Electronics plants carry soldering pallets between stations in plastic totes, many times a shift, on foot. They need a compact factory transport AGV: a low driverless cart that takes one tote, follows the magnetic strip under the floor tape and stops at the station chosen on it. Aisles are too narrow to turn in, so it must run equally well both ways, among people. One person must be able to exchange its battery from one side, and move a dead cart without tools or power.

The floors are indoor, dry and conducting, with joints and small ridges. Flux or drinks get spilled on the deck.

The maker is a sheet-metal and welding shop that sells small factory vehicles from a catalogue. This is a middle-priced product: it must look tidy, but buyers compare prices. The volume won't pay for press tools or moulds, and two fitters assemble each cart with hand tools.

| Need | Target or limit |
|---|---|
| Volume | 200 a year |
| Payload | 50 kg, tote included |
| Tote | foot 494 x 338 mm, rim 516 x 370 mm, 255 mm high |
| Guide | magnetic strip 30 mm wide under 48 mm tape |
| Overall size | 850 x 560 mm at most |
| Deck height | 400 mm at most |
| Empty mass | 80 kg at most |
| Speed, loaded | at least 40 m/min |
| Running time | 15 h, moving half the time |
| Slopes, loaded | drives on 3%, holds on 5% without power |
| Floor ridges | 5 mm, loaded |
| Stop from full speed, loaded | within 0.8 m, before contact |
| Spills | none reaches the electrics |
| Static | drains to the floor |

---

## What the cart must push and hold

I allow 65 kg for the empty cart, so 115 kg loaded, or 1,128 N. On a 3% slope it needs 34 N for the slope, 23 N for rolling at 2%, and 35 N to accelerate at 0.3 m/s²: 92 N, or 46 N a driven wheel. Holding on 5% takes 56 N.

## Layout

| Question | Chosen | Set aside | Why it loses |
|---|---|---|---|
| Steering | two driven wheels at mid-length, four castors | one steered driving wheel at an end | adds a steering axis, and tracks differently in reverse |
| Driven wheels | sprung | fixed to the frame | castors on a 5 mm ridge lift the middle by 2.5 mm, and the wheels hang free |
| Battery | lithium iron phosphate, 10.9 kg | lead-acid | 760 Wh at half discharge needs about 43 kg at 35 Wh/kg: the cart would weigh 97 kg |
| Cover | welded sheet | thermoformed | needs a mould |

The body is 720 x 460 mm with R90 corners. Its pan, 630 x 370, leaves 16 mm each side of the tote's foot. The castors stand on a 540 x 300 pattern, clear of the tape.

The height is a stack: spring rods end at 150 mm, the battery tray starts at 172, the pack reaches 299, the top rails start at 325, and the rim is at 350.

## Drive wheels that grip whatever the load

Each 150 mm wheel sits on an arm that trails from a pivot 100 mm ahead and 50 mm above the floor. Two springs of 1.6 N/mm, squeezed by 38 mm, act 162 mm from the pivot: 2 x 1.6 x 38 x 162 / 100 = 197 N. With the unit's own weight, a wheel carries about 240 N. The payload goes to the castors: (1,128 - 480) / 4 = 162 N each on average, or 324 N if an uneven floor leaves only two diagonal castors carrying, against 60 kg (589 N) rated.

A tread force F changes the wheel load by F/2. Driving in reverse unloads it, so grip there is 63 N a wheel at a friction of 0.3, still above 46 N. Both arms trail the same way, so both wheels grip alike and the cart stops straight.

The 100 W motor gives 0.318 N m. Through 30:1 at 85% that is 8.1 N m, or 108 N at the tread. Speed is 100 rpm x 0.471 m = 47 m/min. Parallel-shaft gearheads keep the motors short enough to lie end to end, with 6 mm between the brakes.

The gearhead carries torque only. A turned hub runs in two 6005 bearings. At a friction of 0.6, full forward drive puts 343 N down and 206 N along on a wheel, 400 N together. Its middle lies 21 mm from the inner bearing's centre and the bearings are 15 mm apart, so the outer one takes 400 x 21/15 = 560 N. If the tread scrubs sideways instead, 240 N down and 144 N across give it (240 x 21 + 144 x 75) / 15 = 1,056 N, still far below its static rating of about 6 kN. The 206 N, 52 mm outside the arm, bends the 8 mm plate at its 38 mm eye to 10.7 N m / 405 mm³ = 26 MPa. The 343 N twist the same section with 17.8 N m, about 25 MPa. Scrubbing bends it with 144 N x 100 mm = 14.4 N m, or 36 MPa.

## Stopping among people

The spring-applied brakes hold 0.16 x 30 / 0.075 = 64 N a tread, 128 N together, over twice what 5% asks.

An obstacle scanner at each end sees 872 mm ahead of the bumper at full speed. The drivers then slow at 0.8 m/s². With 0.2 s of delay, the stop takes 0.785 x 0.2 + 0.785² / 1.6 = 0.54 m. If that ramp fails, the brakes should stop the cart in about 0.7 m.

A rubber safety edge is the last resort. It stands 23 mm out, 9.5 mm beyond the mushroom button, and closes solid after 10 mm, so a wall uses only 0.5 mm of the button's 5 mm stroke.

A safety relay opens two contactors in series and the brake circuit. For a dead cart, a T-handle pulls both brake levers through Bowden cables. It has no catch: let go, and the brakes close.

## Frame, shell and a closed deck

A 4 mm base plate, folded castor seats and 20 x 20 x 1.5 tube carry the load. If the whole 490 N stood on the middle of one cross rail, 350 mm long, it would see 43 N m, about 70 MPa, against a yield of 235 MPa.

The shell carries the door, bumpers and buttons; the payload goes to the frame. It has 2 mm of play round the frame, because both are weldments, and shims fill the gap at its eight lower screws.

The deck is one closed sheet under a sealed rim. Its eight screws stand in the rim, outside the pan. An overflow could still run down their 9 mm holes, so a soft copper ring under each head seals it and, unlike rubber, conducts static. New rings go in whenever the deck is refitted. With the screws out, the deck is pushed up through the door, and fuses, relays and plugs lie open.

## Materials and processes at 200 a year

| Pieces | Material | Process | What it asks of the shape |
|---|---|---|---|
| Base, lugs, arms | S235, 4 to 12 mm | laser, weld | bores finished after welding |
| Posts, rails | S235 tube | saw | square ends |
| Shell | DC01, 1.5 mm | laser, roll, weld | one corner radius; recesses built from flat bar and sheet |
| Deck, rim, skirt | stainless 304 | laser, roll, spot weld | flat blanks, open skirt halves |
| Hubs, flanges, pivot pins | C45 | turn | round shapes, standard keys |
| Bearing housings | 6061-T6 | turn | bearing seat and motor pilot in one chucking |
| Bumper rails | 6063-T6 | extrude, bend | constant section |
| End bands | acrylic, 3 mm | laser, hot bend | wide holes for heat movement |
| Tag reader's plate, battery runners | acetal | laser, mill | flat parts |

Gear motors, wheels, castors, battery, scanners, switchgear and safety edges are bought.

## Power and cables

The 25.6 V, 40 Ah pack gives 819 Wh at 80%. Logic takes 30 W. While moving, the drives add about 27 W and the brake coils 14 W. Moving half the time averages 50.5 W, so 16 hours.

Power leads run along one side and the rear sensors' leads along the other. Magnetic bars and the tag reader hang 20 mm above the floor in wide windows, away from steel.

## Assembly and service

The frame is welded and coated, then gets castors, sensors, battery tray and prewired electrical plates. The shell comes down over it. Both drives then go in from below, on one carrier plate with eight M6 screws. Two dowels enter 16 mm before the plate meets its opening. Motor leads and brake cables have loops for lowering the carrier 160 mm, so a wheel is changed with nothing unplugged. The deck closes the cart.

The battery slides out through a side door once a quarter-turn latch, two thumb screws and its plug are undone.

## Check against the brief

| Target | Verdict |
|---|---|
| 200 a year | no press tools or moulds, only an extrusion die and a steel-rule die; not costed, which must be done before release; assembly by two fitters with hand tools to be tried |
| 50 kg payload | rails and castors hold it; deck sheet and castor seats to be load-tested |
| Tote | met: 16 mm clear each side |
| Guide strip | to be tested |
| Stop at the chosen station | touch panel and tag reader are in the model; choosing and stopping to be tested |
| 850 x 560 mm | met: 766 x 509 over bumpers and their saddles |
| Deck 400 mm | met: 350 |
| 80 kg empty | estimated at 65 kg; to be weighed |
| 40 m/min | met: 47 |
| 15 h | 16 h worked out with the infrared scanners; to be tested |
| Drive 3%, hold 5% | met: 46 N of 63 N grip; 128 N against 56 N |
| 5 mm ridge | on the move, to be tested; from rest on a dusty floor, missed |
| Stop in 0.8 m | 0.54 m worked out, to be tested; before contact, among people: missed until each end has a safety laser scanner |
| Spills | closed deck, with a seal under each of its eight screws; to be tested |
| Static | rubber strap to the floor; to be tested |
| Both ways | speed met, the same each way; equal grip missed: on dust, 63 N a wheel to start in reverse against 85 N forward |
| Battery and dead cart by one person | side door and T-handle, no tools but the latch's key, to be tested; battery missed while nothing catches the pack |

**Ridge.** Two leading castors carry 324 N and need 0.58 x 324 = 188 N to climb from rest. In reverse on dust the treads give 125 N. On the move, the lift takes 1.6 J of the cart's 35 J. The cure, more spring force, would take load off the empty cart's castors, which hard braking in reverse already unloads. So before release the controller must be made to back a stuck cart off and take the ridge at a run, even when the wheels spin instead of stalling; how it can tell, and the run-up, are to be tested on dust.

**Both ways.** A longer arm would narrow the gap in grip, but needs a longer drive carrier. Will the buyer accept 63 N a wheel in reverse, when running takes 46 N?

**Scanners.** They are infrared units, not certified laser scanners. That keeps the price down, but each site needs its own risk assessment. Among people that won't do: before release, each end needs a safety laser scanner to performance level d, as ISO 3691-4 asks, at a higher price, with a wider opening, more room behind it and a stronger logic converter. The pair's draw must be checked: the pack can spare only 4 W more than now before the 15 h are lost.

**Battery.** No catch stops the pack on its way out; the user must hold its 10.9 kg. It could drop on a foot, so before release pack and tray need a catch that stops the pack while the front strap still holds its tail, and that stays open once released, so that both hands can then take the pack. Where it can take hold of the bought pack is to be worked out.

**Edges.** The limp shell sheets are deburred by hand, which costs labour on every cart.

**Not yet in the model.** The model still has the infrared scanners, with the openings, room and logic converter that go with them, and lacks both the battery catch and the controller's routine for backing off and retaking a ridge.

design.py (build123d, millimetres) builds the pieces and their assembly, and ends with product, the parts list, where each made piece names the folder of its shop programs. Its other words: bodies: what moves as one, the first standing still; joins: how the copies of a body hold; joints: a tree, each at 0 in the pose drawn; stops: copies that meet at the end of a range; couples: gears, screws, belts and cables; rolls: how it runs on the floor; springs: their two ends; cables: drawn only; order: each copy with the way it comes from, and how far; show: about six seconds of the product at work; along: threaded on before the wire is fixed; carries: the load of its use; yearly: how many are made in a year; spec: the ratings, loads, sizes and flows of such a product; drives: what moves each axis; tools: tool points with their payload. Part 1 of 4:

FILE: design.py
"""Compact tape-guided tote carrier. The panel end faces -x, the battery door -y."""

import math
from functools import cache

from build123d import *


# ---- Body
LENGTH, WIDTH, HEIGHT, CORNER = 720, 460, 350, 90
CORNER_X, CORNER_Y = LENGTH / 2 - CORNER, WIDTH / 2 - CORNER  # centres of the corners
CLEARANCE = 25  # under the skirt
SKIN = 1.5
SHELL_TOP = 332
LIP_T, LIP_BOTTOM, LIP_TAB_W, LIP_TAB_HOLE = 4, 326, 36, 11  # shoulder lip behind the rim's skirt
SHELL_PLAY = 2  # all round between shell and frame, for two weldments and their coats; shims fill it at the screws
EDGE_BREAK = 0.3  # on the cut edges of shell, door, rim, base and carrier that a hand meets
SEAM = 0.4  # weld gap between a recess wall's two ends

# ---- Deck and rim
RIM_WIDTH, RIM_T, RIM_INNER_R, RIM_HOLE = 45, 2, 10, 17
RIM_OPENING = (LENGTH - 2 * RIM_WIDTH, WIDTH - 2 * RIM_WIDTH)
DECK_T, DECK_INSET = 3, 3  # the deck runs on under the rim and lies on the shoulder lip
DECK_TOP = HEIGHT - RIM_T
FRAME_TOP = DECK_TOP - DECK_T
DECK_SEAL = (8.2, 14, 1)  # copper ring under each deck screw's head: bore, outside, thickness
SKIRT_GAP, SKIRT_SLOT = 0.5, 6.5  # the skirt's two open halves spring onto the lip
SKIRT_BOTTOM, SKIRT_TOP = SHELL_TOP + SKIRT_GAP, DECK_TOP - SKIRT_GAP
RIM_SCREW_Z, RIM_SCREWS_A_HALF = 339, 15
END_LUG_Y, SIDE_LUG_X = 148, 134

# ---- Ends: band, recesses, panel, sensor opening
BAND_T, BAND_BOTTOM, BAND_TOP, BAND_END, BAND_R = 3, 134, 255, 228, 15
BAND_Z = (BAND_BOTTOM + BAND_TOP) / 2
BAND_EDGE, BAND_PANEL_Y, BAND_OUTER_Y, BAND_SIDE_X = 12, 89, 116, 242  # its screws
RECESS, RECESS_Z, BUTTON_PITCH = (230, 44), 290, 81
GRIP, GRIP_X, GRIP_Z = (76, 24), 195, 284
RECESS_WALL, RECESS_DEPTH, GRIP_DEPTH = 2, 12, 8  # the soft dents are welded from flat bar and sheet
RECESS_FLOOR, GRIP_FLOOR = SKIN + RECESS_DEPTH, SKIN + GRIP_DEPTH
STOP_HOLE, BUTTON_HOLE, SOCKET_HOLE = 22.3, 19.2, 20.2  # 22 mm and 19 mm panel devices, M20 x 1 socket
RELEASE_Y, RELEASE_HOLE = 43, 10.2  # the brake release, in the rear recess
STOP_NOTCH = (3.2, 24.1)  # IEC 60947-5-1: keeps a 22 mm device from turning
PANEL, PANEL_FACE, SCREEN, BEZEL_T = (144, 86), (120, 82), (88, 52), 5
PANEL_CUT, PANEL_DEPTH, PANEL_SCREW_X = (132, 78), 30, 40
GASKET_T, GASKET_GAP = 3, 2  # free, and squeezed under the bezel with 85 N
SCREEN_SHIFT, LAMP_X, LAMP_PITCH, LAMP_D = -2, 51, 14, 4
SCANNER_OPENING, SCANNER_Z = (74, 38), 99

# ---- Bumpers: they lead the emergency stops by 9.5, and close solid after 10, when a stop still has 4.5 of its stroke
BUMPER_Z, BUMPER_R, BUMPER_FLAT, BUMPER_END = 45, 13, 10, 208
BUMPER_WALL = 3
RAIL_END, RAIL_DEPTH, RAIL_STEM, RAIL_NECK, RAIL_HEAD = 232, 5, 2, 15, 17
RAIL_END_Y, RAIL_SIDE_X = 100, 250  # its screws
LEAD_X, LEAD_HOLE = 220, 8  # the edge's lead enters the shell
SADDLE_X, SADDLE_W, SADDLE_EAR, SADDLE_SCREW = 219, 14, 31, 25

# ---- Door
DOOR_W, DOOR_BOTTOM, DOOR_TOP, DOOR_GAP = 270, 122, 310, 2
DOOR_T, STIFFENER, HINGE_POST_BOTTOM = 3, (12, 8), 60  # flat bars on door and shell take the force at the open stop
OPENING_X, SILL_TOP, HEAD_BOTTOM = DOOR_W / 2 + DOOR_GAP, DOOR_BOTTOM - DOOR_GAP, DOOR_TOP + DOOR_GAP
HINGE_SETBACK, HINGE_DEPTH, HINGE_T, HINGE_R, HINGE_LEAF, HINGE_BORE = 14, 8, 8, 5.5, 18, 5.2
HINGE_REACH = HINGE_SETBACK + 2  # from the axis to the post, past the door's heel
RIB_BOTTOM, RIB_TOP = DOOR_BOTTOM - 0.5 + HINGE_T, DOOR_TOP - HINGE_T  # between the door's hinge blocks
HINGE_X, HINGE_Y, HINGE_PLAY = HINGE_SETBACK - OPENING_X, HINGE_DEPTH - WIDTH / 2, 0.4
HINGE_PIN_D, HINGE_PIN_HEAD, HINGE_PIN_L = 4.9, (9, 2), 21
HINGE_GROOVE = (4, 18, 0.8)  # for DIN 6799 4: diameter, place below the head, width
DOOR_SWING = round(2 * math.degrees(math.atan(HINGE_SETBACK / HINGE_DEPTH)) - 0.3)  # its face meets the shell's edge
JAMB_FROM, JAMB_W, JAMB_T, JAMB_GAP, JAMB_RADII, SEAL_W, SEAL_T = -95, 10, 2, 5, (3, 2), 7, 5
PULL, PULL_Z, PULL_CUT, PULL_HOLES, PULL_T = (100, 55), 260, (78, 40), (89, 44), 1.5
LATCH, LATCH_Z, LATCH_AXIS_Z, LATCH_T = (28, 62), 180, 162, 3
LATCH_D, LATCH_FLATS, LATCH_BARREL = 19, 16, SKIN + JAMB_GAP + JAMB_T
TONGUE, TONGUE_RAMP = (40, 18, 3), (3.8, 1.6)  # length, width, thickness; run and rise of its lead-in

# ---- Frame
BASE_T, BASE_INSET = 4, SKIN + SHELL_PLAY
BASE_TOP = CLEARANCE + BASE_T
TUBE, TUBE_WALL, TUBE_R = 20, 1.5, 2
RAIL_Y, END_RAIL_X, CROSS_X, POST_X = 185, 312, 100, 165
RAIL_Z, POST_TOP, INSIDE_Y = FRAME_TOP - TUBE / 2, FRAME_TOP - TUBE, RAIL_Y - TUBE / 2
LUG, LUG_T, LUG_HOLE = (20, 24), 8, 11
TAB, TAB_T, TAB_LEAD, TAB_LEAD_ANGLE = (30, 28), 6, 2, 20
BAY, BAY_PLAY, CARRIER_DROP = (258, 420), 1, 160  # the drive carrier goes in from below, with both drives on it
BAY_BEAM, BAY_BEAM_Y = (390, 6, 25), 216  # flat bar on edge, along each side of the bay
CARRIER_LUG, CARRIER_LUG_HOLE, CARRIER_SCREW_X, CARRIER_SCREW_YS = (44, 24), 11, 115, (66, 192)
DOWEL, DOWEL_Y, DOWEL_HOLE, DOWEL_LEAD = (6, 24), 128, 6.2, 9  # two dowels lead the carrier in before its edge meets the bay
BEARER, BEARER_T, BEARER_TOP = 25, 4, 172
BEARER_X = POST_X + TUBE / 2

# ---- Castors and their seats
CASTOR_X, CASTOR_Y, CASTOR_H, CASTOR_D, CASTOR_W, TRAIL = 270, 150, 100, 75, 25, 25
CASTOR_PLATE, CASTOR_HOLES, CASTOR_ROOM = (60, 60, 2.5), (48, 48), 66  # apparatus castor, 60 x 60 plate for M6
SEAT_IN, SEAT_OUT, SEAT_RELIEF = 68, 46, 60
SEAT_TOP = CASTOR_H + BASE_T
PILLAR_H, PILLAR_STUD, PILLAR_TAP, PILLARS_ON_SEAT = 35, 6, 10, [(-50, 10), (10, -50)]

# ---- Drive unit, drawn for the +y side; both arms trail from one low axis, so both wheels grip and brake alike
WHEEL_D, WHEEL_W, TRACK, TREAD_T, TREAD_R = 150, 40, 360, 6, 3
AXLE_Z, WHEEL_Y = WHEEL_D / 2, (TRACK - WHEEL_W) / 2
CORE_D, CORE_BORE, DISH_R, WEB_T, WHEEL_PCD, PILOT_D = WHEEL_D - 2 * TREAD_T, 124, 3, 6, 47, 32
WHEEL_NOTCH, WHEEL_PLAY = 144, 4  # open to the side, so that a wheel comes off the lowered carrier
ARM_Y, ARM_T, ARM_L, ARM_EYE, ARM_HUB, ARM_TAIL, TAIL_DEPTH = 124, 8, 100, 19, 34, 76, 21
PIVOT_DROP = 25  # below the axle
TRAVEL = 10
SWING = round(math.degrees(math.asin(TRAVEL / ARM_L)), 1)
BOSS_D, BOSS_L, BUSH = 28, 50, (12, 18, 12, 24, 3)  # bush: bore, outside, length, flange, its thickness
PIVOT_Y, PIVOT_GAP = ARM_Y + ARM_T / 2, BOSS_L / 2 + BUSH[4] + 0.5
BUSH_PRESS = 0.04  # s7 in H7
PIN_D, PIN_L, PIN_GROOVE = 11.97, 82, (11.5, 1.1)  # groove for DIN 471 12 x 1
PIN_CLIP = PIVOT_GAP + ARM_T + 0.8
PIVOT_LUG_FOOT, PIVOT_LUG_R = 44, 15
MOTOR, MOTOR_OFFSET, GEARHEAD_L, MOTOR_L, BRAKE_D, BRAKE_L = 80, 13, 46, 44, 46, 25
MOTOR_PCD, MOTOR_PILOT, MOTOR_SHAFT, MOTOR_SHAFT_L, MOTOR_KEY_L, RATIO = 94, 37, 15, 35, 25, 30  # 80 mm gearhead face
MOTOR_HOLES = [(a * MOTOR_PCD / math.sqrt(8), MOTOR_OFFSET + b * MOTOR_PCD / math.sqrt(8)) for a in (-1, 1) for b in (-1, 1)]
MOTOR_BOX = (22, 8, 42)  # carries the two sockets
MOTOR_SOCKETS = {"phases": 11, "hall": -11}  # place along the axis
MOTOR_PLUGS = {  # thread, body, length to the bend or end, arm after the bend, lead
    "phases": (17, 21, 26, 30, 7),  # M17 x 1 power connector
    "hall": (12, 19, 24, 29, 4.5),  # M12 A, IEC 61076-2-101
    "brake": (8, 12, 36, 0, 3.5),  # M8 A, IEC 61076-2-104
}
MOTOR_SOCKET_H, PLUG_THREAD_L = 10, 8
LEVER_L, LEVER_W, LEVER_T, LEVER_GAP, LEVER_SWING = 36, 8, 4, 0.2, 20  # the brake's release lever
SHEATH_STOP, SHEATH_STOP_X, BRAKE_EAR_T = (8, 10, 9), 23, 3
BOWDEN_D, BOWDEN_CORE, BOWDEN_BEND = 4, 1.2, 25
BEARING, BEARING_RING = (25, 47, 12), 32  # 6005
JOURNAL_D = BEARING[0] + 0.01  # k6
SPACER_D, SPACER_BORE, SPACER_T = 31, 25.2, 3
SPIGOT_D, SPIGOT_L, HOUSING_D, HOUSING_FOOT, NOSE_D, HOUSING_L, HOUSING_PCD = 42, 7.5, 66, 16, 58, 54, 56
HOUSING_Y, BEARING_Y = ARM_Y + ARM_T, 153
OUTER_BEARING_Y = BEARING_Y + BEARING[2] + SPACER_T
CIRCLIP_Y, CIRCLIP_GROOVE = OUTER_BEARING_Y + BEARING[2], (49.5, 1.85)  # DIN 472 47 x 1.75
FLANGE_Y, FLANGE_D, FLANGE_T, FLANGE_BORE = CIRCLIP_Y + SPACER_T, 62, 7, 20
FLANGE_L = WHEEL_Y + WHEEL_W - FLANGE_Y
SOCKET_L, SOCKET_BORE_L, SOCKET_KEY = 24, 35, (5, 9.8)  # DIN 6885 keyway 5: width, reach from the axis
SOCKET_DRILL, SOCKET_RELIEF = (14, 36), (20.4, 3)  # diameter and length of the core hole and of the keyway's run-out
HUB_Y = BEARING_Y - SOCKET_L
HUB_L, JOURNAL_END = WHEEL_Y + WHEEL_W - 0.5 - HUB_Y, FLANGE_Y - 0.5 - HUB_Y
KEY, KEY_DEPTH, KEYWAY_TO = (6, 6, 14), 3.5, 12.8  # DIN 6885 A 6 x 6 x 14
KEY_Y = FLANGE_Y + FLANGE_L / 2 - 0.5
HOUSING_TAP, HUB_TAP = (10, 12.5), (17, 21)  # depth of thread and of core hole
HUB_WASHER_D, HUB_WASHER_BORE, HUB_WASHER_T = 30, 8.5, 4
FIT = 0.03  # play of a pilot in its bore

# ---- Suspension: 240 N on each wheel, 8 N more a millimetre. A tread force F changes that by F / 2.
# Braking forward unloads the wheels: a tread then grips to 110 N at a friction of 0.6 and to 63 N at 0.3.
# Braking in reverse digs them in: the empty cart's castors would lift from 172 N on both treads together.
# The brakes are sized under both limits: at most 63 N a tread with the full load, 114 N on both with none.
SPRING_X, SPRING_SPREAD = 62, 17
SPRING_WIRE, SPRING_D, SPRING_COILS, SPRING_FREE, SPRING_L = 2, 21, 15, 96, 58
SHELF, SHELF_SLOT = (28, 58), (17, 11)
CAP_D, CAP_T, SLEEVE_D, SLEEVE_L, CAP_BORE = 24, 4, 15, 41, 8.5
BLOCK, BLOCK_T, ROD_L = (24, 20), 12, 120
PAD_D, PAD_T, PAD_BORE = 18, 5, 7.6  # the rubber grips its M8 rod
THIN_NUT = 4

# ---- Battery bay
TRAY_T, TRAY_FRONT, TRAY_EDGE = 2, -172, 40
TRAY_STOP = (120, 85)  # meets the handle of a pack that goes in the wrong way round
TRAY_TOP = BEARER_TOP + TRAY_T
TRAY_SCREWS = [(a * 160, b * 120) for a in (-1, 1) for b in (-1, 1)]
RUNNER, RUNNER_X, RUNNER_SCREW, RUNNER_RAMP = (20, 312, 5), 95, 115, (25, 4.5)  # the ramp starts at the tray's edge
BATTERY, BATTERY_Y = (220, 290, 120), 5
BATTERY_GRIP, BATTERY_GRIP_Y = (100, 30, 22), -25  # clears the door while the first strap still holds the pack's tail down
RUNNER_FRONT = TRAY_FRONT - BATTERY_Y
BATTERY_Z = TRAY_TOP + RUNNER[2]
BATTERY_FRONT, BATTERY_BACK = BATTERY_Y - BATTERY[1] / 2, BATTERY_Y + BATTERY[1] / 2
PLUG_X, PLUG_Z, PLUG = 80, 92, (36, 28, 22)
STRAP_W, STRAP_YS, STRAP_PLAY, STRAP_FOOT, STRAP_SCREW_X = 30, (-110, 95), 1.5, 138, 128
FLARE_ROOT, FLARE_L, FLARE_ANGLE, FLARE_MARGIN = 3, 14, 25, 26  # lips that lead the pack in from 6 mm off
LINER_W, LINER_T, LINER_BOTTOM, LINER_SKIVE = 25, 2, 20, 8
RETAINER_L, RETAINER_H, RETAINER_FOOT, RETAINER_SLOT, THUMB_X, THUMB_Y = 150, 32, 30, 11, 58, -158

# ---- Sensors and electrics, drawn for the +x end
SCANNER, SCANNER_X, SCANNER_SCREWS, SCANNER_FOOT_Y = (48, 80, 46), 331, (-8, 8), 25
BRACKET_T, SCANNER_BRACKET_W = 3, 36
BAR, BAR_X, BAR_SCREW_Y, BAR_SCREW_Z, BAR_FOOT_X, BAR_BRACKET_W = (17, 170, 50), 175, 35, 57, 142, 100
WINDOW_X, READER, HORN_D, HORN_H, EAR_Y = 250, (60, 60, 30), 56, 34, 42
SENSOR_Z = 20  # bars and reader hang below the steel, on aluminium and acetal
BAR_WINDOW_X, BAR_WINDOWS = 151, [(44, 210), (54, 140)]  # 20 mm of air at a bar's ends, 15 and 21 beside its middle
READER_WINDOW, READER_PLATE, READER_FOOT_Y = 112, (80, 148), 66  # 26 mm of air round the reader
FLOOR_STRAP_AT = (218, 55)  # beside the tape, on the conducting floor
PLATE_X, PLATE, PLATE_T = 249, (138, 340), 2
PLATE_Z = SEAT_TOP + PILLAR_H
PLATE_TOP = PLATE_Z + PLATE_T
PILLARS = [(CASTOR_X + x, side * (CASTOR_Y + y)) for side in (-1, 1) for x, y in PILLARS_ON_SEAT]
GROMMET_HOLE, GROMMET_LIP, GROMMET_Y, CONTROL_GROMMET_X, POWER_GROMMET_X = 25, 2, 64, 262, 298
GROMMET_SLOT, GROMMET_SPLIT = 9, 0.4  # leads are laid in from the plate's edge, with their plugs on
POWER_GROMMETS = [(POWER_GROMMET_X, -GROMMET_Y), (POWER_GROMMET_X, 135)]  # sensors, brakes
BOARD, BOARD_R, BOARD_HOLES, STANDOFF_L = (130, 90, 1.6), 2, (120, 80), 10
BOARD_Z = PLATE_Z + STANDOFF_L
DRIVER, DRIVER_X, DRIVER_Y, DRIVER_EARS = (58, 96, 28), 212, 100, 88
RADIO, RADIO_X, RADIO_Y, RADIO_EARS = (60, 44, 22), 298, 35, 52  # its aerial stands behind the rear window
DIN_X, DIN_Y, DIN_L, DIN_H, DIN_SCREW = 232, 0, 305, 7.5, 115  # EN 60715 top-hat rail 35 x 7.5
CONTACTOR, CONTACTOR_STEP = (85, 45, 97), 29  # the 45 mm frame for 25 A AC-3 and 32 A DC-1
DIN_GEAR = {  # place along the rail, then length, width, height and terminals a side
    "end clamp 1": (-148.5, 50, 5, 30, 0),
    "fuse": (-137, 78, 18, 60, 2),
    "terminals": (-112, 60, 30, 42, 4),
    "converter": (-76, 90, 35, 55, 4),
    "logic fuse": (-54, 72, 8, 56, 1),
    "relay": (-27, 99, 45, 110, 8),
    "contactor 1": (18.5, *CONTACTOR, 4),
    "contactor 2": (64, *CONTACTOR, 4),
    "charge fuse": (96, 78, 18, 60, 2),
    "brake fuse": (109.5, 72, 8, 56, 1),
    "brake relay": (120, 94, 12, 75, 2),
    "brake terminals": (136.5, 60, 20, 42, 4),
    "end clamp 2": (149, 50, 5, 30, 0),
}
DIN_SHOULDER, DIN_STEP = 16, 12
DIN_STEPS = {name: CONTACTOR_STEP if name.startswith("contactor") else DIN_STEP for name in DIN_GEAR}  # from a unit's front down to its terminals
GUIDE_Y, GUIDE, RELEASE_GUIDE = 145, (12, 50, 18), (215, 35)
TIE = (18.6, 3.6, 1.2)  # bundle, width, thickness
SOCKET_STUB = (10, 6)  # a sensor's keyed socket: across, high
SCANNER_LEAD_Y, TOP_LEAD_X, PANEL_LEAD_Y = -15, 14, 25
DRIVER_PLUG_H = 16
DRIVER_PLUGS = {  # place, then size; no two are alike: 2 and 3 poles at 7.62 pitch for 20 A, 4, 5 and 6 poles at 3.5
    "supply": ((22, 22), (12, 16)),
    "phases": ((-22, 22), (12, 24)),
    "bus": ((22, -26), (8, 15)),
    "hall": ((-22, -4), (8, 19)),
    "stop": ((22, -2), (8, 22)),
}
# Keyed sockets along the controller board's two long edges; only the bus's are alike, and they share one pin-out
BOARD_ROWS = {
    -1: ["left driver", "tag reader", "rear bar", "horn", "rear scanner", "stop", "touch panel"],
    1: ["right driver", "front bar", "supply", "safety", "start", "radio", "front scanner"],
}
BOARD_PITCH, BOARD_ROW_Y = 15.5, 39
BOARD_SOCKETS = {name: ((3 - i) * BOARD_PITCH, row * BOARD_ROW_Y) for row, names in BOARD_ROWS.items() for i, name in enumerate(names)}
BOARD_SOCKETS["battery"] = (50, -20)

# ---- Load
TOTE_FOOT, TOTE_MOUTH, TOTE_RIM, TOTE_H, TOTE_WALL = (478, 322), (496, 348), (516, 370), 255, 3
TOTE_SIDE_RIBS, TOTE_END_RIBS, TOTE_COLLAR = (60, 178, 232), (55, 112, 154), 30
TOTE_WEBS, TOTE_GRIP_H, TOTE_POCKET_H = (20, 100, 140), 56, 26
TOTE_AT, TOTE_YAW = (60, -5), 2
PALLET, PALLET_H, PALLET_BAR, PALLET_PLATE, PALLET_WINDOW = (200, 260), 24, 12, 6, (110, 180)
PALLET_CATCH, PALLET_CATCHES = (22, 10, 4), (60, 206)  # turn buttons that hold the circuit board down
FRONT_STACK, REAR_STACK = 8, 9

# ---- Standard parts
CLEAR = {3: 3.4, 4: 4.5, 5: 5.5, 6: 6.6, 8: 9}
PITCH = {3: 0.5, 4: 0.7, 5: 0.8, 6: 1, 8: 1.25}
CLINCH = {3: (4.2, 6.3, 1.5), 4: (5.4, 7.9, 2), 5: (6.4, 8.7, 2), 6: (8.7, 11, 4)}  # shank, body, height
COUNTERSINK = 2.24  # ISO 10642 head, in diameters
UP, DOWN = (Align.CENTER, Align.CENTER, Align.MIN), (Align.CENTER, Align.CENTER, Align.MAX)
SIDES = (1, -1)
# Circlips DIN 471 12 x 1 and DIN 472 47 x 1.75
SHAFT_CLIP_T = 1  # ring thickness
SHAFT_CLIP_LUG = 3.3  # height of the lugs, across the ring
SHAFT_CLIP_B = 1.8  # ring's width opposite the gap
SHAFT_CLIP_HOLE = 1.7  # plier holes
SHAFT_CLIP_WIDE = 3.4  # width of a lug, along the ring
SHAFT_CLIP_GROOVE = 11.5  # groove diameter
SHAFT_CLIP_GAP = 3.3  # gap between the lugs, fitted
BORE_CLIP_T = 1.75  # ring thickness
BORE_CLIP_LUG = 6.4  # height of the lugs, across the ring
BORE_CLIP_B = 4.4  # ring's width opposite the gap
BORE_CLIP_HOLE = 2.5  # plier holes
BORE_CLIP_GROOVE = CIRCLIP_GROOVE[0]  # groove diameter
BORE_CLIP_GAP = 7.3  # gap between the lugs, fitted


# ======== Places


def at(x, y, z, x_dir=(1, 0, 0), z_dir=(0, 0, 1)):
    return Location(Plane((x, y, z), x_dir, z_dir))


def under(x, y, z):
    return at(x, y, z, z_dir=(0, 0, -1))


def on_end(y, z, out=0):
    """On the +x end, looking out; out is measured from the shell's face."""
    return at(LENGTH / 2 + out, y, z, (0, 1, 0), (1, 0, 0))


def on_side(side, x, z, out=0):
    return at(x, side * (WIDTH / 2 + out), z, (-side, 0, 0), (0, side, 0))


def on_axle(y, u=0, v=0):
    """Along the +y wheel's axle; u points to the arm's pivot, v up."""
    return at(-u, y, AXLE_Z + v, (-1, 0, 0), (0, 1, 0))


def on_both_axles(y, u=0, v=0):
    """The right unit's place, then its mirror image on the left."""
    return [on_axle(y, u, v), FRONT * on_axle(y, -u, v)]


def round_rim(i):
    """The i-th screw of the +y half of the rim, evenly spaced from the +x end."""
    quarter = CORNER_X + CORNER_Y + math.pi * CORNER / 2
    s = (i + 0.5) * 2 * quarter / RIM_SCREWS_A_HALF
    end, s = (1, s) if s <= quarter else (-1, 2 * quarter - s)
    turn = min(max((s - CORNER_Y) / CORNER, 0), math.pi / 2)
    x = CORNER_X + CORNER * math.cos(turn) - max(s - CORNER_Y - math.pi * CORNER / 2, 0)
    return at(end * x, min(s, CORNER_Y) + CORNER * math.sin(turn), RIM_SCREW_Z, (0, 0, 1), (end * math.cos(turn), math.sin(turn), 0))


def grid(size):
    return [(a * size[0] / 2, b * size[1] / 2) for a in SIDES for b in SIDES]


def ring(diameter, start=45):
    return [(diameter / 2 * math.cos(math.radians(start + 90 * i)), diameter / 2 * math.sin(math.radians(start + 90 * i))) for i in range(4)]


def lifted(places, by):
    return [p * Pos(0, 0, by) for p in places]


def behind(places, by):
    """The same places on the far face of a sheet, looking the other way."""
    return [p * Pos(0, 0, -by) * Rot(180, 0, 0) for p in places]


def twice(places):
    """The same places again, turned half round."""
    return [turn * p for turn in (REAR, FRONT) for p in places]


REAR, FRONT = Location(), Rot(0, 0, 180)
RIM_HOLES = [round_rim(i) for i in range(RIM_SCREWS_A_HALF)]
BAND_HOLES = [
    *[on_end(s * BAND_PANEL_Y, z) for s in SIDES for z in (BAND_BOTTOM + BAND_EDGE, BAND_TOP - BAND_EDGE)],
    *[on_end(s * BAND_OUTER_Y, BAND_Z) for s in SIDES],
    *[on_side(s, BAND_SIDE_X, z) for s in SIDES for z in (BAND_BOTTOM + BAND_EDGE, BAND_Z, BAND_TOP - BAND_EDGE)],
]
RAIL_HOLES = [*[on_end(s * RAIL_END_Y, BUMPER_Z) for s in SIDES], *[on_side(s, RAIL_SIDE_X, BUMPER_Z) for s in SIDES]]
SADDLE_HOLES = [on_side(s, SADDLE_X, BUMPER_Z + SADDLE_SCREW) for s in SIDES]
LEAD_ENTRY = on_side(1, LEAD_X, BUMPER_Z)
GRIPS = [on_side(s, GRIP_X, GRIP_Z) for s in SIDES]
SIDE_LUGS = [at(s * SIDE_LUG_X, RAIL_Y + TUBE / 2, FRAME_TOP - LIP_T, (0, 1, 0)) for s in SIDES]  # lower by the shell's tabs
LUGS = twice([*[at(END_RAIL_X + TUBE / 2, s * END_LUG_Y, FRAME_TOP) for s in SIDES], *SIDE_LUGS])
DECK_HOLES = [tuple((p * Pos(LUG_HOLE, 0, 0)).position)[:2] for p in LUGS]
CASTORS = [(CASTOR_X, CASTOR_Y), (-CASTOR_X, CASTOR_Y), (-CASTOR_X, -CASTOR_Y), (CASTOR_X, -CASTOR_Y)]
SEATS = [Pos(x, y, CASTOR_H) * Rot(0, 0, 90 * i) for i, (x, y) in enumerate(CASTORS)]
SPRINGS = [(SPRING_X, side * (PIVOT_Y + s * SPRING_SPREAD)) for side in SIDES for s in SIDES]
SCANNER_FEET = [(SCANNER_X, s * SCANNER_FOOT_Y) for s in SIDES]
BAR_FEET = [(BAR_FOOT_X, s * BAR_SCREW_Y) for s in SIDES]
HORN_FEET, READER_FEET = [(WINDOW_X, s * EAR_Y) for s in SIDES], [(-WINDOW_X, s * READER_FOOT_Y) for s in SIDES]
FEET = [(e * x, e * y) for e in SIDES for x, y in SCANNER_FEET + BAR_FEET] + HORN_FEET + READER_FEET
BASE_M4 = [*FEET, FLOOR_STRAP_AT]
CARRIER_LUGS = twice([at(CARRIER_SCREW_X, s * y, BASE_TOP) for y in CARRIER_SCREW_YS for s in SIDES])
DOWELS = [(CARRIER_SCREW_X, s * DOWEL_Y) for s in SIDES]
RUNNER_HOLES = [(a * RUNNER_X, BATTERY_Y + b * RUNNER_SCREW) for a in SIDES for b in SIDES]
STRAP_HOLES = [(a * STRAP_SCREW_X, y) for y in STRAP_YS for a in SIDES]
THUMB_HOLES = [(a * THUMB_X, THUMB_Y) for a in SIDES]
DRIVERS = [at(-DRIVER_X, s * DRIVER_Y, PLATE_TOP, (s, 0, 0)) for s in SIDES]
DRIVER_HOLES = [(DRIVER_X, s * DRIVER_Y + e * DRIVER_EARS / 2) for s in SIDES for e in SIDES]
RADIO_HOLES = [(RADIO_X, RADIO_Y + e * RADIO_EARS / 2) for e in SIDES]
DIN_HOLES = [(DIN_X, DIN_Y + e * DIN_SCREW) for e in SIDES]
BOARD_POSTS = [(PLATE_X + x, y) for x, y in grid(BOARD_HOLES)]


# ======== Shared sketches


def plan(inset):
    """The body's outline from above, drawn in by inset."""
    with BuildSketch() as sketch:
        RectangleRounded(LENGTH - 2 * inset, WIDTH - 2 * inset, CORNER - inset)
    return sketch.sketch


def hoop(inset, thickness, beyond):
    """The part of a strip round the body that lies beyond a plane."""
    with BuildSketch() as sketch:
        add(plan(inset))
        add(plan(inset + thickness), mode=Mode.SUBTRACT)
        split(bisect_by=beyond)
    return sketch.sketch


def end_path(x_end):
    """The shell's face round the +x end, at the bumper's height."""
    with BuildLine(Plane.XY.offset(BUMPER_Z)) as path:
        FilletPolyline((x_end, -WIDTH / 2), (LENGTH / 2, -WIDTH / 2), (LENGTH / 2, WIDTH / 2), (x_end, WIDTH / 2), radius=CORNER)
    return path.line


def across_end_path(x_end):
    return Plane((x_end, -WIDTH / 2, BUMPER_Z), (0, -1, 0), (-1, 0, 0))


def folded(points, thickness):
    """Section of a sheet along the middle line through points, bent to a radius of one thickness."""
    with BuildSketch() as sketch:
        with BuildLine():
            FilletPolyline(*points, radius=1.5 * thickness)
        trace(line_width=thickness)
    return sketch.sketch.clean()


def turned(profile):
    """A solid of revolution about z from its (radius, z) corners."""
    with BuildPart() as part:
        with BuildSketch(Plane.XZ):
            Polygon(*profile, align=None)
        revolve(axis=Axis.Z)
    return part.part


def unit_socket():
    """A round socket with a flat that keys its plug."""
    with BuildPart() as part:
        Cylinder(SOCKET_STUB[0] / 2, SOCKET_STUB[1], align=UP)
        split(bisect_by=Plane.YZ.offset(SOCKET_STUB[0] / 2 - 1), keep=Keep.BOTTOM)
    return part.part


def round_edges(part, diameter, z):
    return [e for e in part.edges().filter_by(GeomType.CIRCLE) if abs(2 * e.radius - diameter) < 0.001 and abs(e.arc_center.Z - z) < 0.001]


# ======== Frame


def make_base_plate():
    with BuildPart() as plate:
        with BuildSketch():
            add(plan(BASE_INSET))
            with Locations(*CASTORS):
                Circle(CASTOR_ROOM, mode=Mode.SUBTRACT)
            RectangleRounded(*BAY, 5, mode=Mode.SUBTRACT)
            for length, width in BAR_WINDOWS:
                with Locations(*[(s * (BAR_WINDOW_X + length / 2), 0) for s in SIDES]):
                    RectangleRounded(length, width, 5, mode=Mode.SUBTRACT)
            with Locations((-WINDOW_X, 0)):  # the tag reader looks down here
                RectangleRounded(READER_WINDOW, READER_WINDOW, 5, mode=Mode.SUBTRACT)
            with Locations((WINDOW_X, 0)):  # and the horn sounds here
                Circle(HORN_D / 2 - 4, mode=Mode.SUBTRACT)
            with Locations(*BASE_M4):
                Circle(4 / 2, mode=Mode.SUBTRACT)
        extrude(amount=BASE_T)
    return plate.part


def make_drive_carrier():
    """Lies flush in the base plate; the wheels press it up against its lugs."""
    with BuildPart() as carrier:
        with BuildSketch():
            RectangleRounded(BAY[0] - 2 * BAY_PLAY, BAY[1] - 2 * BAY_PLAY, 5)
            with Locations(*[(0, s * (WHEEL_Y - WHEEL_PLAY + WHEEL_W)) for s in SIDES]):
                RectangleRounded(WHEEL_NOTCH, 2 * WHEEL_W, 5, mode=Mode.SUBTRACT)
            with Locations(*SPRINGS):  # the tap runs out under the rod blocks
                Circle(CLEAR[8] / 2, mode=Mode.SUBTRACT)
            with Locations(*[tuple(p.position)[:2] for p in CARRIER_LUGS]):
                Circle(CLEAR[6] / 2, mode=Mode.SUBTRACT)
            with Locations(*DOWELS):
                Circle(DOWEL[0] / 2, mode=Mode.SUBTRACT)
        extrude(amount=BASE_T)
    return carrier.part


def make_bay_beam():
    with BuildPart() as beam:
        Box(BAY_BEAM[2], BAY_BEAM[1], BAY_BEAM[0])
    return beam.part


def bay_lug(hole):
    with BuildPart() as lug:
        with BuildSketch() as outline:
            with Locations((-CARRIER_LUG_HOLE, 0)):
                Rectangle(*CARRIER_LUG, align=(Align.MIN, Align.CENTER))
            fillet(outline.vertices().group_by(Axis.X)[0], 8)
            Circle(hole / 2, mode=Mode.SUBTRACT)
        extrude(amount=LUG_T)
    return lug.part


def make_carrier_lug():
    return bay_lug(6)


def make_dowel_lug():
    with BuildPart() as lug:
        add(bay_lug(DOWEL_HOLE))
        with Locations(under(0, 0, 0)):
            CounterSinkHole(DOWEL_HOLE / 2, DOWEL_LEAD / 2, LUG_T, 90)
    return lug.part


def make_castor_seat():
    """A corner of plate on two legs; the castor bolts under it at the origin."""
    leg, flat = -SEAT_IN - BASE_T / 2, SEAT_RELIEF + SEAT_OUT
    section = folded([(-SEAT_RELIEF, BASE_T / 2), (leg, BASE_T / 2), (leg, BASE_TOP - CASTOR_H)], BASE_T)
    with BuildPart() as seat:
        with BuildSketch() as top:
            with Locations((-SEAT_RELIEF, -SEAT_RELIEF)):
                Rectangle(flat, flat, align=Align.MIN)
            fillet(top.vertices().sort_by(Axis((0, 0, 0), (1, 1, 0)))[-1], 10)
        extrude(amount=BASE_T)
        extrude(Plane.XZ.offset(SEAT_RELIEF) * section, amount=flat, dir=(0, 1, 0))
        extrude(Plane.YZ.offset(-SEAT_RELIEF) * section, amount=flat, dir=(1, 0, 0))
        with Locations(*grid(CASTOR_HOLES)):  # with clinch nuts, a castor is changed from below
            Hole(CLINCH[6][0] / 2)
        with Locations(*PILLARS_ON_SEAT):
            Hole(4 / 2)
    return seat.part


def tube(length):
    with BuildPart() as part:
        with BuildSketch():
            RectangleRounded(TUBE, TUBE, TUBE_R)
            RectangleRounded(TUBE - 2 * TUBE_WALL, TUBE - 2 * TUBE_WALL, TUBE_R - TUBE_WALL, mode=Mode.SUBTRACT)
        extrude(amount=length)
    return part.part


def make_long_post():
    return tube(POST_TOP - BASE_TOP)


def make_short_post():
    return tube(POST_TOP - SEAT_TOP)


def make_side_rail():
    return tube(2 * END_RAIL_X + TUBE)


def make_cross_rail():
    return tube(2 * INSIDE_Y)


BEARER_HOLES = [(BEARER_X - x, y) for x, y in TRAY_SCREWS if x > 0]


def make_tray_bearer():
    """Angle with its corner on the z axis; the leg along x carries the tray."""
    with BuildPart() as bearer:
        with BuildSketch():
            Rectangle(BEARER, BEARER_T, align=Align.MIN)
            Rectangle(BEARER_T, BEARER, align=Align.MIN)
        extrude(amount=INSIDE_Y, both=True)
        with Locations(*[at(u, 0, v, z_dir=(0, -1, 0)) for u, v in BEARER_HOLES]):
            Hole(4 / 2, BEARER_T)
    return bearer.part


def make_deck_lug():
    with BuildPart() as lug:
        with BuildSketch() as outline:
            Rectangle(*LUG, align=(Align.MIN, Align.CENTER))
            fillet(outline.vertices().group_by(Axis.X)[-1], 8)
            with Locations((LUG_HOLE, 0)):
                Circle(8 / 2, mode=Mode.SUBTRACT)
        extrude(amount=-LUG_T)
    return lug.part


TAB_TOP = BASE_TOP + TAB[1] - BUMPER_Z


def make_shell_tab():
    with BuildPart() as tab:
        with BuildSketch() as outline:
            with Locations((0, TAB_TOP)):
                Rectangle(*TAB, align=(Align.CENTER, Align.MAX))
            fillet(outline.vertices().group_by(Axis.Y)[-1], 6)
            Circle(5 / 2, mode=Mode.SUBTRACT)
        extrude(amount=-TAB_T)
        with BuildSketch(Plane.YZ):  # leads the shell on
            Polygon((TAB_TOP, -TAB_LEAD), (TAB_TOP, 0), (TAB_TOP - TAB_LEAD / math.tan(math.radians(TAB_LEAD_ANGLE)), 0), align=None)
        extrude(amount=TAB[0], both=True, mode=Mode.SUBTRACT)
    return tab.part


def make_shell_shim():
    """Pushed up between shell and tab, astride the loose screw; its thickness is picked to suit the gap."""
    with BuildPart() as shim:
        with BuildSketch():
            with Locations((0, CLEARANCE - BUMPER_Z)):
                RectangleRounded(TAB[0], TAB[1], 3, align=(Align.CENTER, Align.MIN))
            with Locations((0, TAB_TOP / 2)):
                SlotCenterToCenter(TAB_TOP, CLEAR[6], rotation=90, mode=Mode.SUBTRACT)
        extrude(amount=-SHELL_PLAY)
    return shim.part


def make_pivot_lug():
    foot = BASE_TOP - AXLE_Z + PIVOT_DROP
    with BuildPart() as lug:
        with BuildSketch():
            Circle(PIVOT_LUG_R)
            Polygon((-PIVOT_LUG_FOOT / 2, foot), (PIVOT_LUG_FOOT / 2, foot), (PIVOT_LUG_R, 0), (-PIVOT_LUG_R, 0), align=None)
            Circle(BUSH[0] / 2, mode=Mode.SUBTRACT)
        extrude(amount=ARM_T)
        chamfer(round_edges(lug, BUSH[0], ARM_T), 0.5)
    return lug.part


def make_rod_block():
    with BuildPart() as block:
        Box(*BLOCK, BLOCK_T, align=UP)
        Hole(8 / 2)
    return block.part


# ======== Shell
# Its sheets and the rim's skirt are too limp to tumble or to clamp on a mill: their edges are broken with a brush, in the flat. broken=False is the sheet as cut.


def long_edges(sheet, across):
    """Both corners of a sheet's top and bottom edge."""
    levels = sheet.edges().group_by(across)
    return [e for e in levels[0] + levels[-1] if e.length > 2 * SKIN]


def make_end_shell(broken=True):
    with BuildPart() as shell:
        extrude(Pos(0, 0, CLEARANCE) * hoop(0, SKIN, Plane.YZ.offset(OPENING_X)), amount=SHELL_TOP - CLEARANCE, dir=(0, 0, 1))
        with BuildSketch(Plane(on_end(0, 0))):
            with Locations((0, RECESS_Z)):
                SlotOverall(*RECESS)
            with Locations((0, BAND_Z)):  # takes the panel; at the rear it is the radio's window, behind the band
                RectangleRounded(*PANEL_CUT, 2)
            with Locations((0, SCANNER_Z)):
                RectangleRounded(*SCANNER_OPENING, 2)
        extrude(amount=-SKIN, mode=Mode.SUBTRACT)
        with BuildSketch(*[Plane(p) for p in GRIPS]):
            SlotOverall(*GRIP)
        extrude(amount=-SKIN, mode=Mode.SUBTRACT)
        with Locations(*BAND_HOLES, *SADDLE_HOLES):
            Hole(CLINCH[4][0] / 2, SKIN)
        with Locations(*RAIL_HOLES):  # wide, for the play along the sheet
            Hole(CLEAR[6] / 2, SKIN)
        with Locations(LEAD_ENTRY):
            Hole(LEAD_HOLE / 2, SKIN)
        if broken:
            outside = [shell.faces().sort_by(Axis.X)[-1], *[shell.faces().sort_by(Axis.Y)[i] for i in (0, -1)]]
            windows = [e for face in outside for wire in face.inner_wires() if len(wire.edges()) > 1 for e in wire.edges()]
            chamfer(long_edges(shell, Axis.Z) + windows, EDGE_BREAK)
            with BuildSketch(Plane.XY.offset(SILL_TOP)):  # beside the door; on the far side the weld fills it
                with Locations(*[(OPENING_X, side * (WIDTH / 2 - depth)) for side in SIDES for depth in (0, SKIN)]):
                    RegularPolygon(EDGE_BREAK, 4)
            extrude(amount=HEAD_BOTTOM - SILL_TOP, mode=Mode.SUBTRACT)
    return shell.part


def side_sheet(bottom, top, broken):
    with BuildPart() as sheet:
        with BuildSketch(), Locations((0, bottom)):
            Rectangle(2 * OPENING_X, top - bottom, align=(Align.CENTER, Align.MIN))
        extrude(amount=-SKIN)
        if broken:
            chamfer(long_edges(sheet, Axis.Y), EDGE_BREAK)
    return sheet.part


def make_side_panel(broken=True):  # the far side
    return side_sheet(CLEARANCE, SHELL_TOP, broken)


def make_door_sill(broken=True):
    return side_sheet(CLEARANCE, SILL_TOP, broken)


def make_door_head(broken=True):
    return side_sheet(HEAD_BOTTOM, SHELL_TOP, broken)


def half_strip(inset, thickness, bottom, top, gap=0):
    """A strip round the +y half of the body."""
    with BuildPart() as strip:
        extrude(Pos(0, 0, bottom) * hoop(inset, thickness, Plane.XZ.reverse().offset(gap)), amount=top - bottom, dir=(0, 0, 1))
    return strip.part


def make_shoulder_lip():
    with BuildPart() as lip:
        add(half_strip(SKIN, LIP_T, LIP_BOTTOM, FRAME_TOP))
        with Locations(*RIM_HOLES):
            Cylinder(4 / 2, 4 * LIP_T, mode=Mode.SUBTRACT)
    return lip.part


def make_lip_tab():
    """The deck screw clamps it between deck and lug, which ties the shell's top to the frame."""
    with BuildPart() as tab:
        with BuildSketch() as outline:
            with Locations((SHELL_PLAY, 0)):
                Rectangle(WIDTH / 2 - SKIN - LIP_T - RAIL_Y - TUBE / 2 - SHELL_PLAY, LIP_TAB_W, align=(Align.MIN, Align.CENTER))
            fillet(outline.vertices().group_by(Axis.X)[0], 6)
            with Locations((LUG_HOLE, 0)):
                Circle(LIP_TAB_HOLE / 2, mode=Mode.SUBTRACT)
        extrude(amount=LIP_T)
    return tab.part


def recess_wall(size, depth):
    """Flat bar bent round a window, with its seam at the top."""
    with BuildPart() as wall:
        with BuildSketch():
            SlotOverall(size[0] + 2 * RECESS_WALL, size[1] + 2 * RECESS_WALL)
            SlotOverall(*size, mode=Mode.SUBTRACT)
            Rectangle(SEAM, size[1], align=(Align.CENTER, Align.MIN), mode=Mode.SUBTRACT)
        extrude(amount=-depth)
    return wall.part


def recess_floor(size, holes=()):
    with BuildPart() as floor:
        with BuildSketch():
            SlotOverall(size[0] + 2 * RECESS_WALL, size[1] + 2 * RECESS_WALL)
            for i, d in enumerate(holes):
                with Locations(((i - 1) * BUTTON_PITCH, 0)):
                    Circle(d / 2, mode=Mode.SUBTRACT)
                    if d == STOP_HOLE:
                        Rectangle(STOP_NOTCH[0], STOP_NOTCH[1] - d / 2, align=(Align.CENTER, Align.MIN), mode=Mode.SUBTRACT)
        extrude(amount=-SKIN)
    return floor.part


def make_button_recess_wall():
    return recess_wall(RECESS, RECESS_DEPTH)


def make_grip_wall():
    return recess_wall(GRIP, GRIP_DEPTH)


def make_front_button_plate():
    return recess_floor(RECESS, (BUTTON_HOLE, STOP_HOLE, BUTTON_HOLE))


def make_rear_button_plate():
    with BuildPart() as plate:
        add(recess_floor(RECESS, (STOP_HOLE, STOP_HOLE, SOCKET_HOLE)))
        with Locations((RELEASE_Y, 0)):
            Hole(RELEASE_HOLE / 2)
    return plate.part


def make_grip_floor():
    return recess_floor(GRIP)


def band(window):
    with BuildPart() as part:
        extrude(Pos(0, 0, BAND_BOTTOM) * hoop(-BAND_T, BAND_T, Plane.YZ.offset(BAND_END)), amount=BAND_TOP - BAND_BOTTOM, dir=(0, 0, 1))
        fillet(part.edges().filter_by(Axis.Y).group_by(Axis.X)[0], BAND_R)
        with Locations(*lifted(BAND_HOLES, BAND_T)):
            Hole(CLEAR[5] / 2, BAND_T)  # wide, so that the acrylic can move with heat
        if window:
            with BuildSketch(Plane(on_end(0, BAND_Z))):
                RectangleRounded(*PANEL_CUT, 2)
            extrude(amount=BAND_T, mode=Mode.SUBTRACT)
    return part.part


def make_front_band():
    return band(True)


def make_rear_band():
    return band(False)


# ======== Deck


def make_deck_plate():
    """One closed sheet over all the electrics. Its eight screws stand in the rim, outside the pan; without them it is pushed up through the door."""
    with BuildPart() as deck:
        with BuildSketch():
            add(plan(DECK_INSET))
            with Locations(*DECK_HOLES):
                Circle(CLEAR[8] / 2, mode=Mode.SUBTRACT)
        extrude(amount=DECK_T)
    return deck.part


def make_deck_rim():
    """Spot-welded onto the deck through a bead of seam sealer, so that a spill stays in the pan or runs down the outside."""
    with BuildPart() as rim:
        with BuildSketch():
            add(plan(0))
            RectangleRounded(*RIM_OPENING, RIM_INNER_R, mode=Mode.SUBTRACT)
            with Locations(*DECK_HOLES):
                Circle(RIM_HOLE / 2, mode=Mode.SUBTRACT)
        extrude(amount=RIM_T)
    return rim.part


def make_rim_skirt(broken=True):
    with BuildPart() as skirt:
        add(half_strip(0, SKIN, SKIRT_BOTTOM, SKIRT_TOP, SKIRT_GAP))
        with BuildSketch(*[Plane(p) for p in RIM_HOLES]):
            SlotOverall(SKIRT_SLOT, CLEAR[4], rotation=90)
        extrude(amount=2 * SKIN, both=True, mode=Mode.SUBTRACT)
        if broken:
            chamfer(long_edges(skirt, Axis.Z), EDGE_BREAK)
    return skirt.part


# ======== Bumpers

RAIL_SECTION = [(d, s * h / 2) for s in SIDES for d, h in [(0, RAIL_NECK), (RAIL_STEM, RAIL_NECK), (RAIL_STEM, RAIL_HEAD), (RAIL_DEPTH, RAIL_HEAD)][::s]]


def make_bumper_rail():
    with BuildPart() as rail:
        with BuildSketch(across_end_path(RAIL_END)):
            Polygon(*RAIL_SECTION[::-1], align=None)
        sweep(path=end_path(RAIL_END))
        with Locations(*lifted(RAIL_HOLES, RAIL_DEPTH)):
            CounterSinkHole(CLEAR[5] / 2, COUNTERSINK * 5 / 2, RAIL_DEPTH, 90)
    return rail.part


def make_safety_edge():
    """Hollow rubber with a contact strip inside; its lips snap over the rail."""
    with BuildPart() as edge:
        with BuildSketch(across_end_path(BUMPER_END)):
            with Locations((BUMPER_FLAT, 0)):
                Circle(BUMPER_R)
                Circle(BUMPER_R - BUMPER_WALL, mode=Mode.SUBTRACT)
            split(bisect_by=Plane.YZ.offset(BUMPER_FLAT))
            Rectangle(BUMPER_FLAT, 2 * BUMPER_R, align=(Align.MIN, Align.CENTER))
            Polygon(*RAIL_SECTION[::-1], align=None, mode=Mode.SUBTRACT)
        sweep(path=end_path(BUMPER_END))
        for side in SIDES:  # end plugs
            with BuildSketch(Plane((BUMPER_END, side * WIDTH / 2, BUMPER_Z), (0, side, 0), (1, 0, 0))):
                with Locations((BUMPER_FLAT, 0)):
                    Circle(BUMPER_R - 1)
                split(bisect_by=Plane.YZ.offset(BUMPER_FLAT))
            extrude(amount=4)
    return edge.part


def make_bumper_saddle():
    """Hooks round the rubber's end; its ear lies on the shell."""
    middle = BUMPER_R + SKIN / 2
    with BuildPart() as saddle:
        with BuildSketch(Plane((0, 0, 0), (0, 0, 1), (-1, 0, 0))):
            with BuildLine():
                FilletPolyline((SKIN / 2, SADDLE_EAR), (SKIN / 2, middle), (BUMPER_FLAT, middle), radius=1.5 * SKIN)
                ThreePointArc((BUMPER_FLAT, middle), (BUMPER_FLAT + middle, 0), (BUMPER_FLAT, -middle))
                Line((BUMPER_FLAT, -middle), (1, -middle))
            trace(line_width=SKIN)
        extrude(amount=SADDLE_W / 2, both=True)
        with Locations((0, SADDLE_SCREW, SKIN)):
            Hole(CLEAR[4] / 2, SKIN)
    return saddle.part


# ======== Door


def make_door():
    with BuildPart() as door:
        with BuildSketch():
            with Locations((0, (DOOR_BOTTOM + DOOR_TOP) / 2)):
                RectangleRounded(DOOR_W, DOOR_TOP - DOOR_BOTTOM, 2)
            with Locations((0, PULL_Z)):
                RectangleRounded(*PULL_CUT, 5, mode=Mode.SUBTRACT)
                with GridLocations(*PULL_HOLES, 2, 2):
                    Circle(CLINCH[3][0] / 2, mode=Mode.SUBTRACT)
            add(Pos(0, LATCH_AXIS_Z) * latch_section(0.2), mode=Mode.SUBTRACT)
        extrude(amount=-DOOR_T)
    return door.part

def latch_section(play):
    """The 19 mm barrel with its two flats."""
    with BuildSketch() as sketch:
        Circle((LATCH_D + play) / 2)
        Rectangle(LATCH_FLATS + play, 2 * LATCH_D, mode=Mode.INTERSECT)
    return sketch.sketch


def round_opening(outer, inner, thickness):
    """A strip along the top, free side and bottom of the door's opening; outer and inner count outward from its edge."""
    with BuildPart() as strip:
        with BuildSketch():
            with Locations((0, (SILL_TOP + HEAD_BOTTOM) / 2)):
                RectangleRounded(2 * (OPENING_X + outer), HEAD_BOTTOM - SILL_TOP + 2 * outer, JAMB_RADII[0])
                RectangleRounded(2 * (OPENING_X + inner), HEAD_BOTTOM - SILL_TOP + 2 * inner, JAMB_RADII[1], mode=Mode.SUBTRACT)
            split(bisect_by=Plane.YZ.offset(JAMB_FROM))
        extrude(amount=thickness)
    return strip.part


def make_jamb_spacer():
    return round_opening(JAMB_W, 1, JAMB_GAP)


def make_door_jamb():
    return round_opening(JAMB_W, -JAMB_W, JAMB_T)


def make_door_seal():
    """Soft open-cell foam, drawn free; the door squeezes it by 30%, with 20 N. It stops rattle: the body is open below."""
    return round_opening(SEAL_W - JAMB_W, -JAMB_W, SEAL_T)


def hinge_leaf(sheet, toe, heel):
    """A knuckle with its foot on the back of a sheet; it reaches to toe, and heel's corners close it behind the pin."""
    foot = sheet - HINGE_DEPTH
    with BuildPart() as leaf:
        with BuildSketch() as outline:
            Polygon((toe, foot), (toe, foot + STIFFENER[1]), (HINGE_R, HINGE_R), (-HINGE_R, HINGE_R), *[(x, foot + y) for x, y in heel], align=None)
            fillet(outline.vertices().group_by(Axis.Y)[-1], 4)
            Circle(HINGE_BORE / 2, mode=Mode.SUBTRACT)
        extrude(amount=HINGE_T)
    return leaf.part


def make_hinge_block():
    return hinge_leaf(DOOR_T, HINGE_LEAF, [(-HINGE_R, 0)])


def make_hinge_lug():
    """Bridges from the post to the jamb, so that the opening has a closed frame."""
    return hinge_leaf(SKIN, JAMB_FROM - HINGE_X, [(-HINGE_REACH, STIFFENER[1]), (-HINGE_REACH, 0)])


def stiffener(length):
    with BuildPart() as bar:
        Box(*STIFFENER, length, align=UP)
    return bar.part


def make_hinge_post():
    return stiffener(LIP_BOTTOM - HINGE_POST_BOTTOM)


def make_door_rib():
    return stiffener(RIB_TOP - RIB_BOTTOM)


def make_hinge_pin():
    with BuildPart() as pin:
        Cylinder(HINGE_PIN_HEAD[0] / 2, HINGE_PIN_HEAD[1], align=UP)
        Cylinder(HINGE_PIN_D / 2, HINGE_PIN_L, align=DOWN)
        chamfer(round_edges(pin, HINGE_PIN_D, -HINGE_PIN_L), 0.4)
        with BuildSketch(Plane.XY.offset(-HINGE_GROOVE[1])):
            Circle(HINGE_PIN_D)
            Circle(HINGE_GROOVE[0] / 2, mode=Mode.SUBTRACT)
        extrude(amount=-HINGE_GROOVE[2], mode=Mode.SUBTRACT)
    return pin.part


def make_door_pull():
    """A stainless dish with its bail folded in."""
    dish, depth = (PULL_CUT[0] - 1, PULL_CUT[1] - 1), 11
    with BuildPart() as pull:
        with BuildSketch():
            RectangleRounded(*PULL, 4)
            with GridLocations(*PULL_HOLES, 2, 2):
                Circle(CLEAR[3] / 2, mode=Mode.SUBTRACT)
        extrude(amount=PULL_T)
        with BuildSketch():
            RectangleRounded(*dish, 5)
        extrude(amount=-depth)
        with BuildSketch(Plane.XY.offset(PULL_T)):
            RectangleRounded(dish[0] - 2, dish[1] - 2, 4)
        extrude(amount=1 - depth - PULL_T, mode=Mode.SUBTRACT)
        with BuildLine(Plane.XY.offset(-3)) as bail:
            FilletPolyline((-30, dish[1] / 2 - 0.5), (-30, -9), (30, -9), (30, dish[1] / 2 - 0.5), radius=7)
        with BuildSketch(Plane(bail.line @ 0, z_dir=bail.line % 0)):
            Circle(3)
        sweep(path=bail.line)
    return pull.part


def make_latch_body():
    rise = LATCH_Z - LATCH_AXIS_Z
    with BuildPart() as body:
        with BuildSketch(), Locations((0, rise)):
            RectangleRounded(*LATCH, 3)
        extrude(amount=LATCH_T)
        chamfer(body.edges().group_by(Axis.Z)[-1], 1)
        with BuildSketch(Plane.XY.offset(LATCH_T)), Locations((0, rise + 10)):  # groove round the flush plate
            RectangleRounded(20, 32, 2)
            RectangleRounded(16, 28, 1, mode=Mode.SUBTRACT)
        extrude(amount=-2, mode=Mode.SUBTRACT)
        extrude(latch_section(0), amount=-LATCH_BARREL + 0.2)
        Hole(13.1 / 2)
    return body.part


def make_latch_plug():
    with BuildPart() as plug:
        with Locations((0, 0, LATCH_T + 1)):
            Cylinder(13 / 2, LATCH_T + 1 + LATCH_BARREL, align=DOWN)
            Box(2.3, 8, 5, mode=Mode.SUBTRACT)  # for the key
        with Locations((0, 0, -LATCH_BARREL)):
            Box(7, 7, TONGUE[2] - 0.2, align=DOWN)
        with Locations(under(0, 0, -LATCH_BARREL - TONGUE[2])):
            Hole(4 / 2, 8)
    return plug.part


def make_latch_tongue():
    """Its ramp rides up the jamb and draws the door onto the seal."""
    (length, width, thickness), (run, rise) = TONGUE, TONGUE_RAMP
    with BuildPart() as tongue:
        for depth, inset in ((0, run), (rise, 0), (thickness, 0)):
            with BuildSketch(Plane.XY.offset(-LATCH_BARREL - depth)), Locations((0, (width / 2 - length) / 2)):
                SlotCenterToCenter(length - width / 2, width - 2 * inset, rotation=90)
        loft(ruled=True)
        with Locations((0, 0, -LATCH_BARREL)):
            Box(7, 7, thickness, align=DOWN, mode=Mode.SUBTRACT)
    return tongue.part


# ======== Drive unit


def touching_eye(corner, side):
    """Where a line from a corner of the arm touches the round of its eye."""
    eye = Vector(ARM_L, -PIVOT_DROP)
    toward = Vector(corner) - eye
    return tuple(eye + toward.normalized().rotate(Axis.Z, side * math.degrees(math.acos(ARM_EYE / toward.length))) * ARM_EYE)[:2]


def make_right_swing_arm():
    """The axle is at the origin, the pivot toward +x; z = 0 is the gearhead's face."""
    edge, shelf_under = MOTOR / 2 + 2, -ARM_T
    top, heel = (edge, MOTOR_OFFSET + edge), (-10, -ARM_HUB)
    over_eye, under_eye = touching_eye(top, -1), touching_eye(heel, 1)
    with BuildPart() as arm:
        with BuildSketch() as outline:
            with BuildLine():
                Polyline(over_eye, top, (-edge, top[1]), (-edge, shelf_under), (-ARM_TAIL, shelf_under), (-ARM_TAIL, -TAIL_DEPTH), heel, under_eye)
                ThreePointArc(under_eye, (ARM_L + ARM_EYE, -PIVOT_DROP), over_eye)
            make_face()
            fillet(outline.vertices().group_by(Axis.Y)[-1], 8)
            fillet(outline.vertices().sort_by_distance((-edge, shelf_under, 0))[0], 4)
            Circle(SPIGOT_D / 2, mode=Mode.SUBTRACT)
            with Locations((ARM_L, -PIVOT_DROP)):
                Circle(BOSS_D / 2 + 0.15, mode=Mode.SUBTRACT)
            with Locations(*MOTOR_HOLES):
                Circle(CLEAR[6] / 2, mode=Mode.SUBTRACT)
        extrude(amount=ARM_T, dir=(0, 0, 1))
        chamfer(round_edges(arm, SPIGOT_D, ARM_T), 0.5)
        with Locations(*[under(x, y, 0) for x, y in ring(HOUSING_PCD)]):
            CounterSinkHole(CLEAR[5] / 2, COUNTERSINK * 5 / 2, ARM_T, 90)
    return arm.part


def make_left_swing_arm():
    right = make_right_swing_arm()
    with BuildPart() as arm:
        mirror(right, about=Plane.YZ)
    return arm.part


def make_spring_shelf():
    with BuildPart() as shelf:
        with BuildSketch():
            RectangleRounded(*SHELF, 5)
            with GridLocations(0, 2 * SPRING_SPREAD, 1, 2):
                SlotOverall(*SHELF_SLOT, mode=Mode.SUBTRACT)
        extrude(amount=-ARM_T)
    return shelf.part


def make_pivot_boss():
    with BuildPart() as boss:
        Cylinder(BOSS_D / 2, BOSS_L)
        Hole(BUSH[1] / 2)
        chamfer(boss.edges().filter_by(GeomType.CIRCLE), 0.5)
    return boss.part


def make_pivot_pin():
    with BuildPart() as pin:
        Cylinder(PIN_D / 2, PIN_L)
        chamfer(pin.edges().filter_by(GeomType.CIRCLE), 0.8)
        for side in SIDES:
            with BuildSketch(Plane.XY.offset(side * PIN_CLIP)):
                Circle(PIN_D)
                Circle(PIN_GROOVE[0] / 2, mode=Mode.SUBTRACT)
            extrude(amount=side * PIN_GROOVE[1], mode=Mode.SUBTRACT)
    return pin.part


SEAT_FROM, GROOVE_FROM = BEARING_Y - HOUSING_Y, CIRCLIP_Y - HOUSING_Y


def make_bearing_housing():
    with BuildPart() as housing:
        Cylinder((SPIGOT_D - FIT) / 2, SPIGOT_L, align=DOWN)
        Cylinder(HOUSING_D / 2, HOUSING_FOOT, align=UP)
        Cylinder(NOSE_D / 2, HOUSING_L, align=UP)
        Hole(MOTOR_PILOT / 2)
        with Locations((0, 0, SEAT_FROM)):
            Cylinder(BEARING[1] / 2, HOUSING_L, align=UP, mode=Mode.SUBTRACT)
        with Locations((0, 0, GROOVE_FROM)):
            Cylinder(CIRCLIP_GROOVE[0] / 2, CIRCLIP_GROOVE[1], align=UP, mode=Mode.SUBTRACT)
        chamfer([e for z in (0, -1) for e in housing.edges().filter_by(GeomType.CIRCLE).group_by(Axis.Z)[z]], 0.5)
        with Locations(*[under(x, y, 0) for x, y in ring(HOUSING_PCD)]):
            Cylinder(5 / 2, HOUSING_TAP[0], align=DOWN, mode=Mode.SUBTRACT)
            Cylinder(4.2 / 2, HOUSING_TAP[1], align=DOWN, mode=Mode.SUBTRACT)
    return housing.part
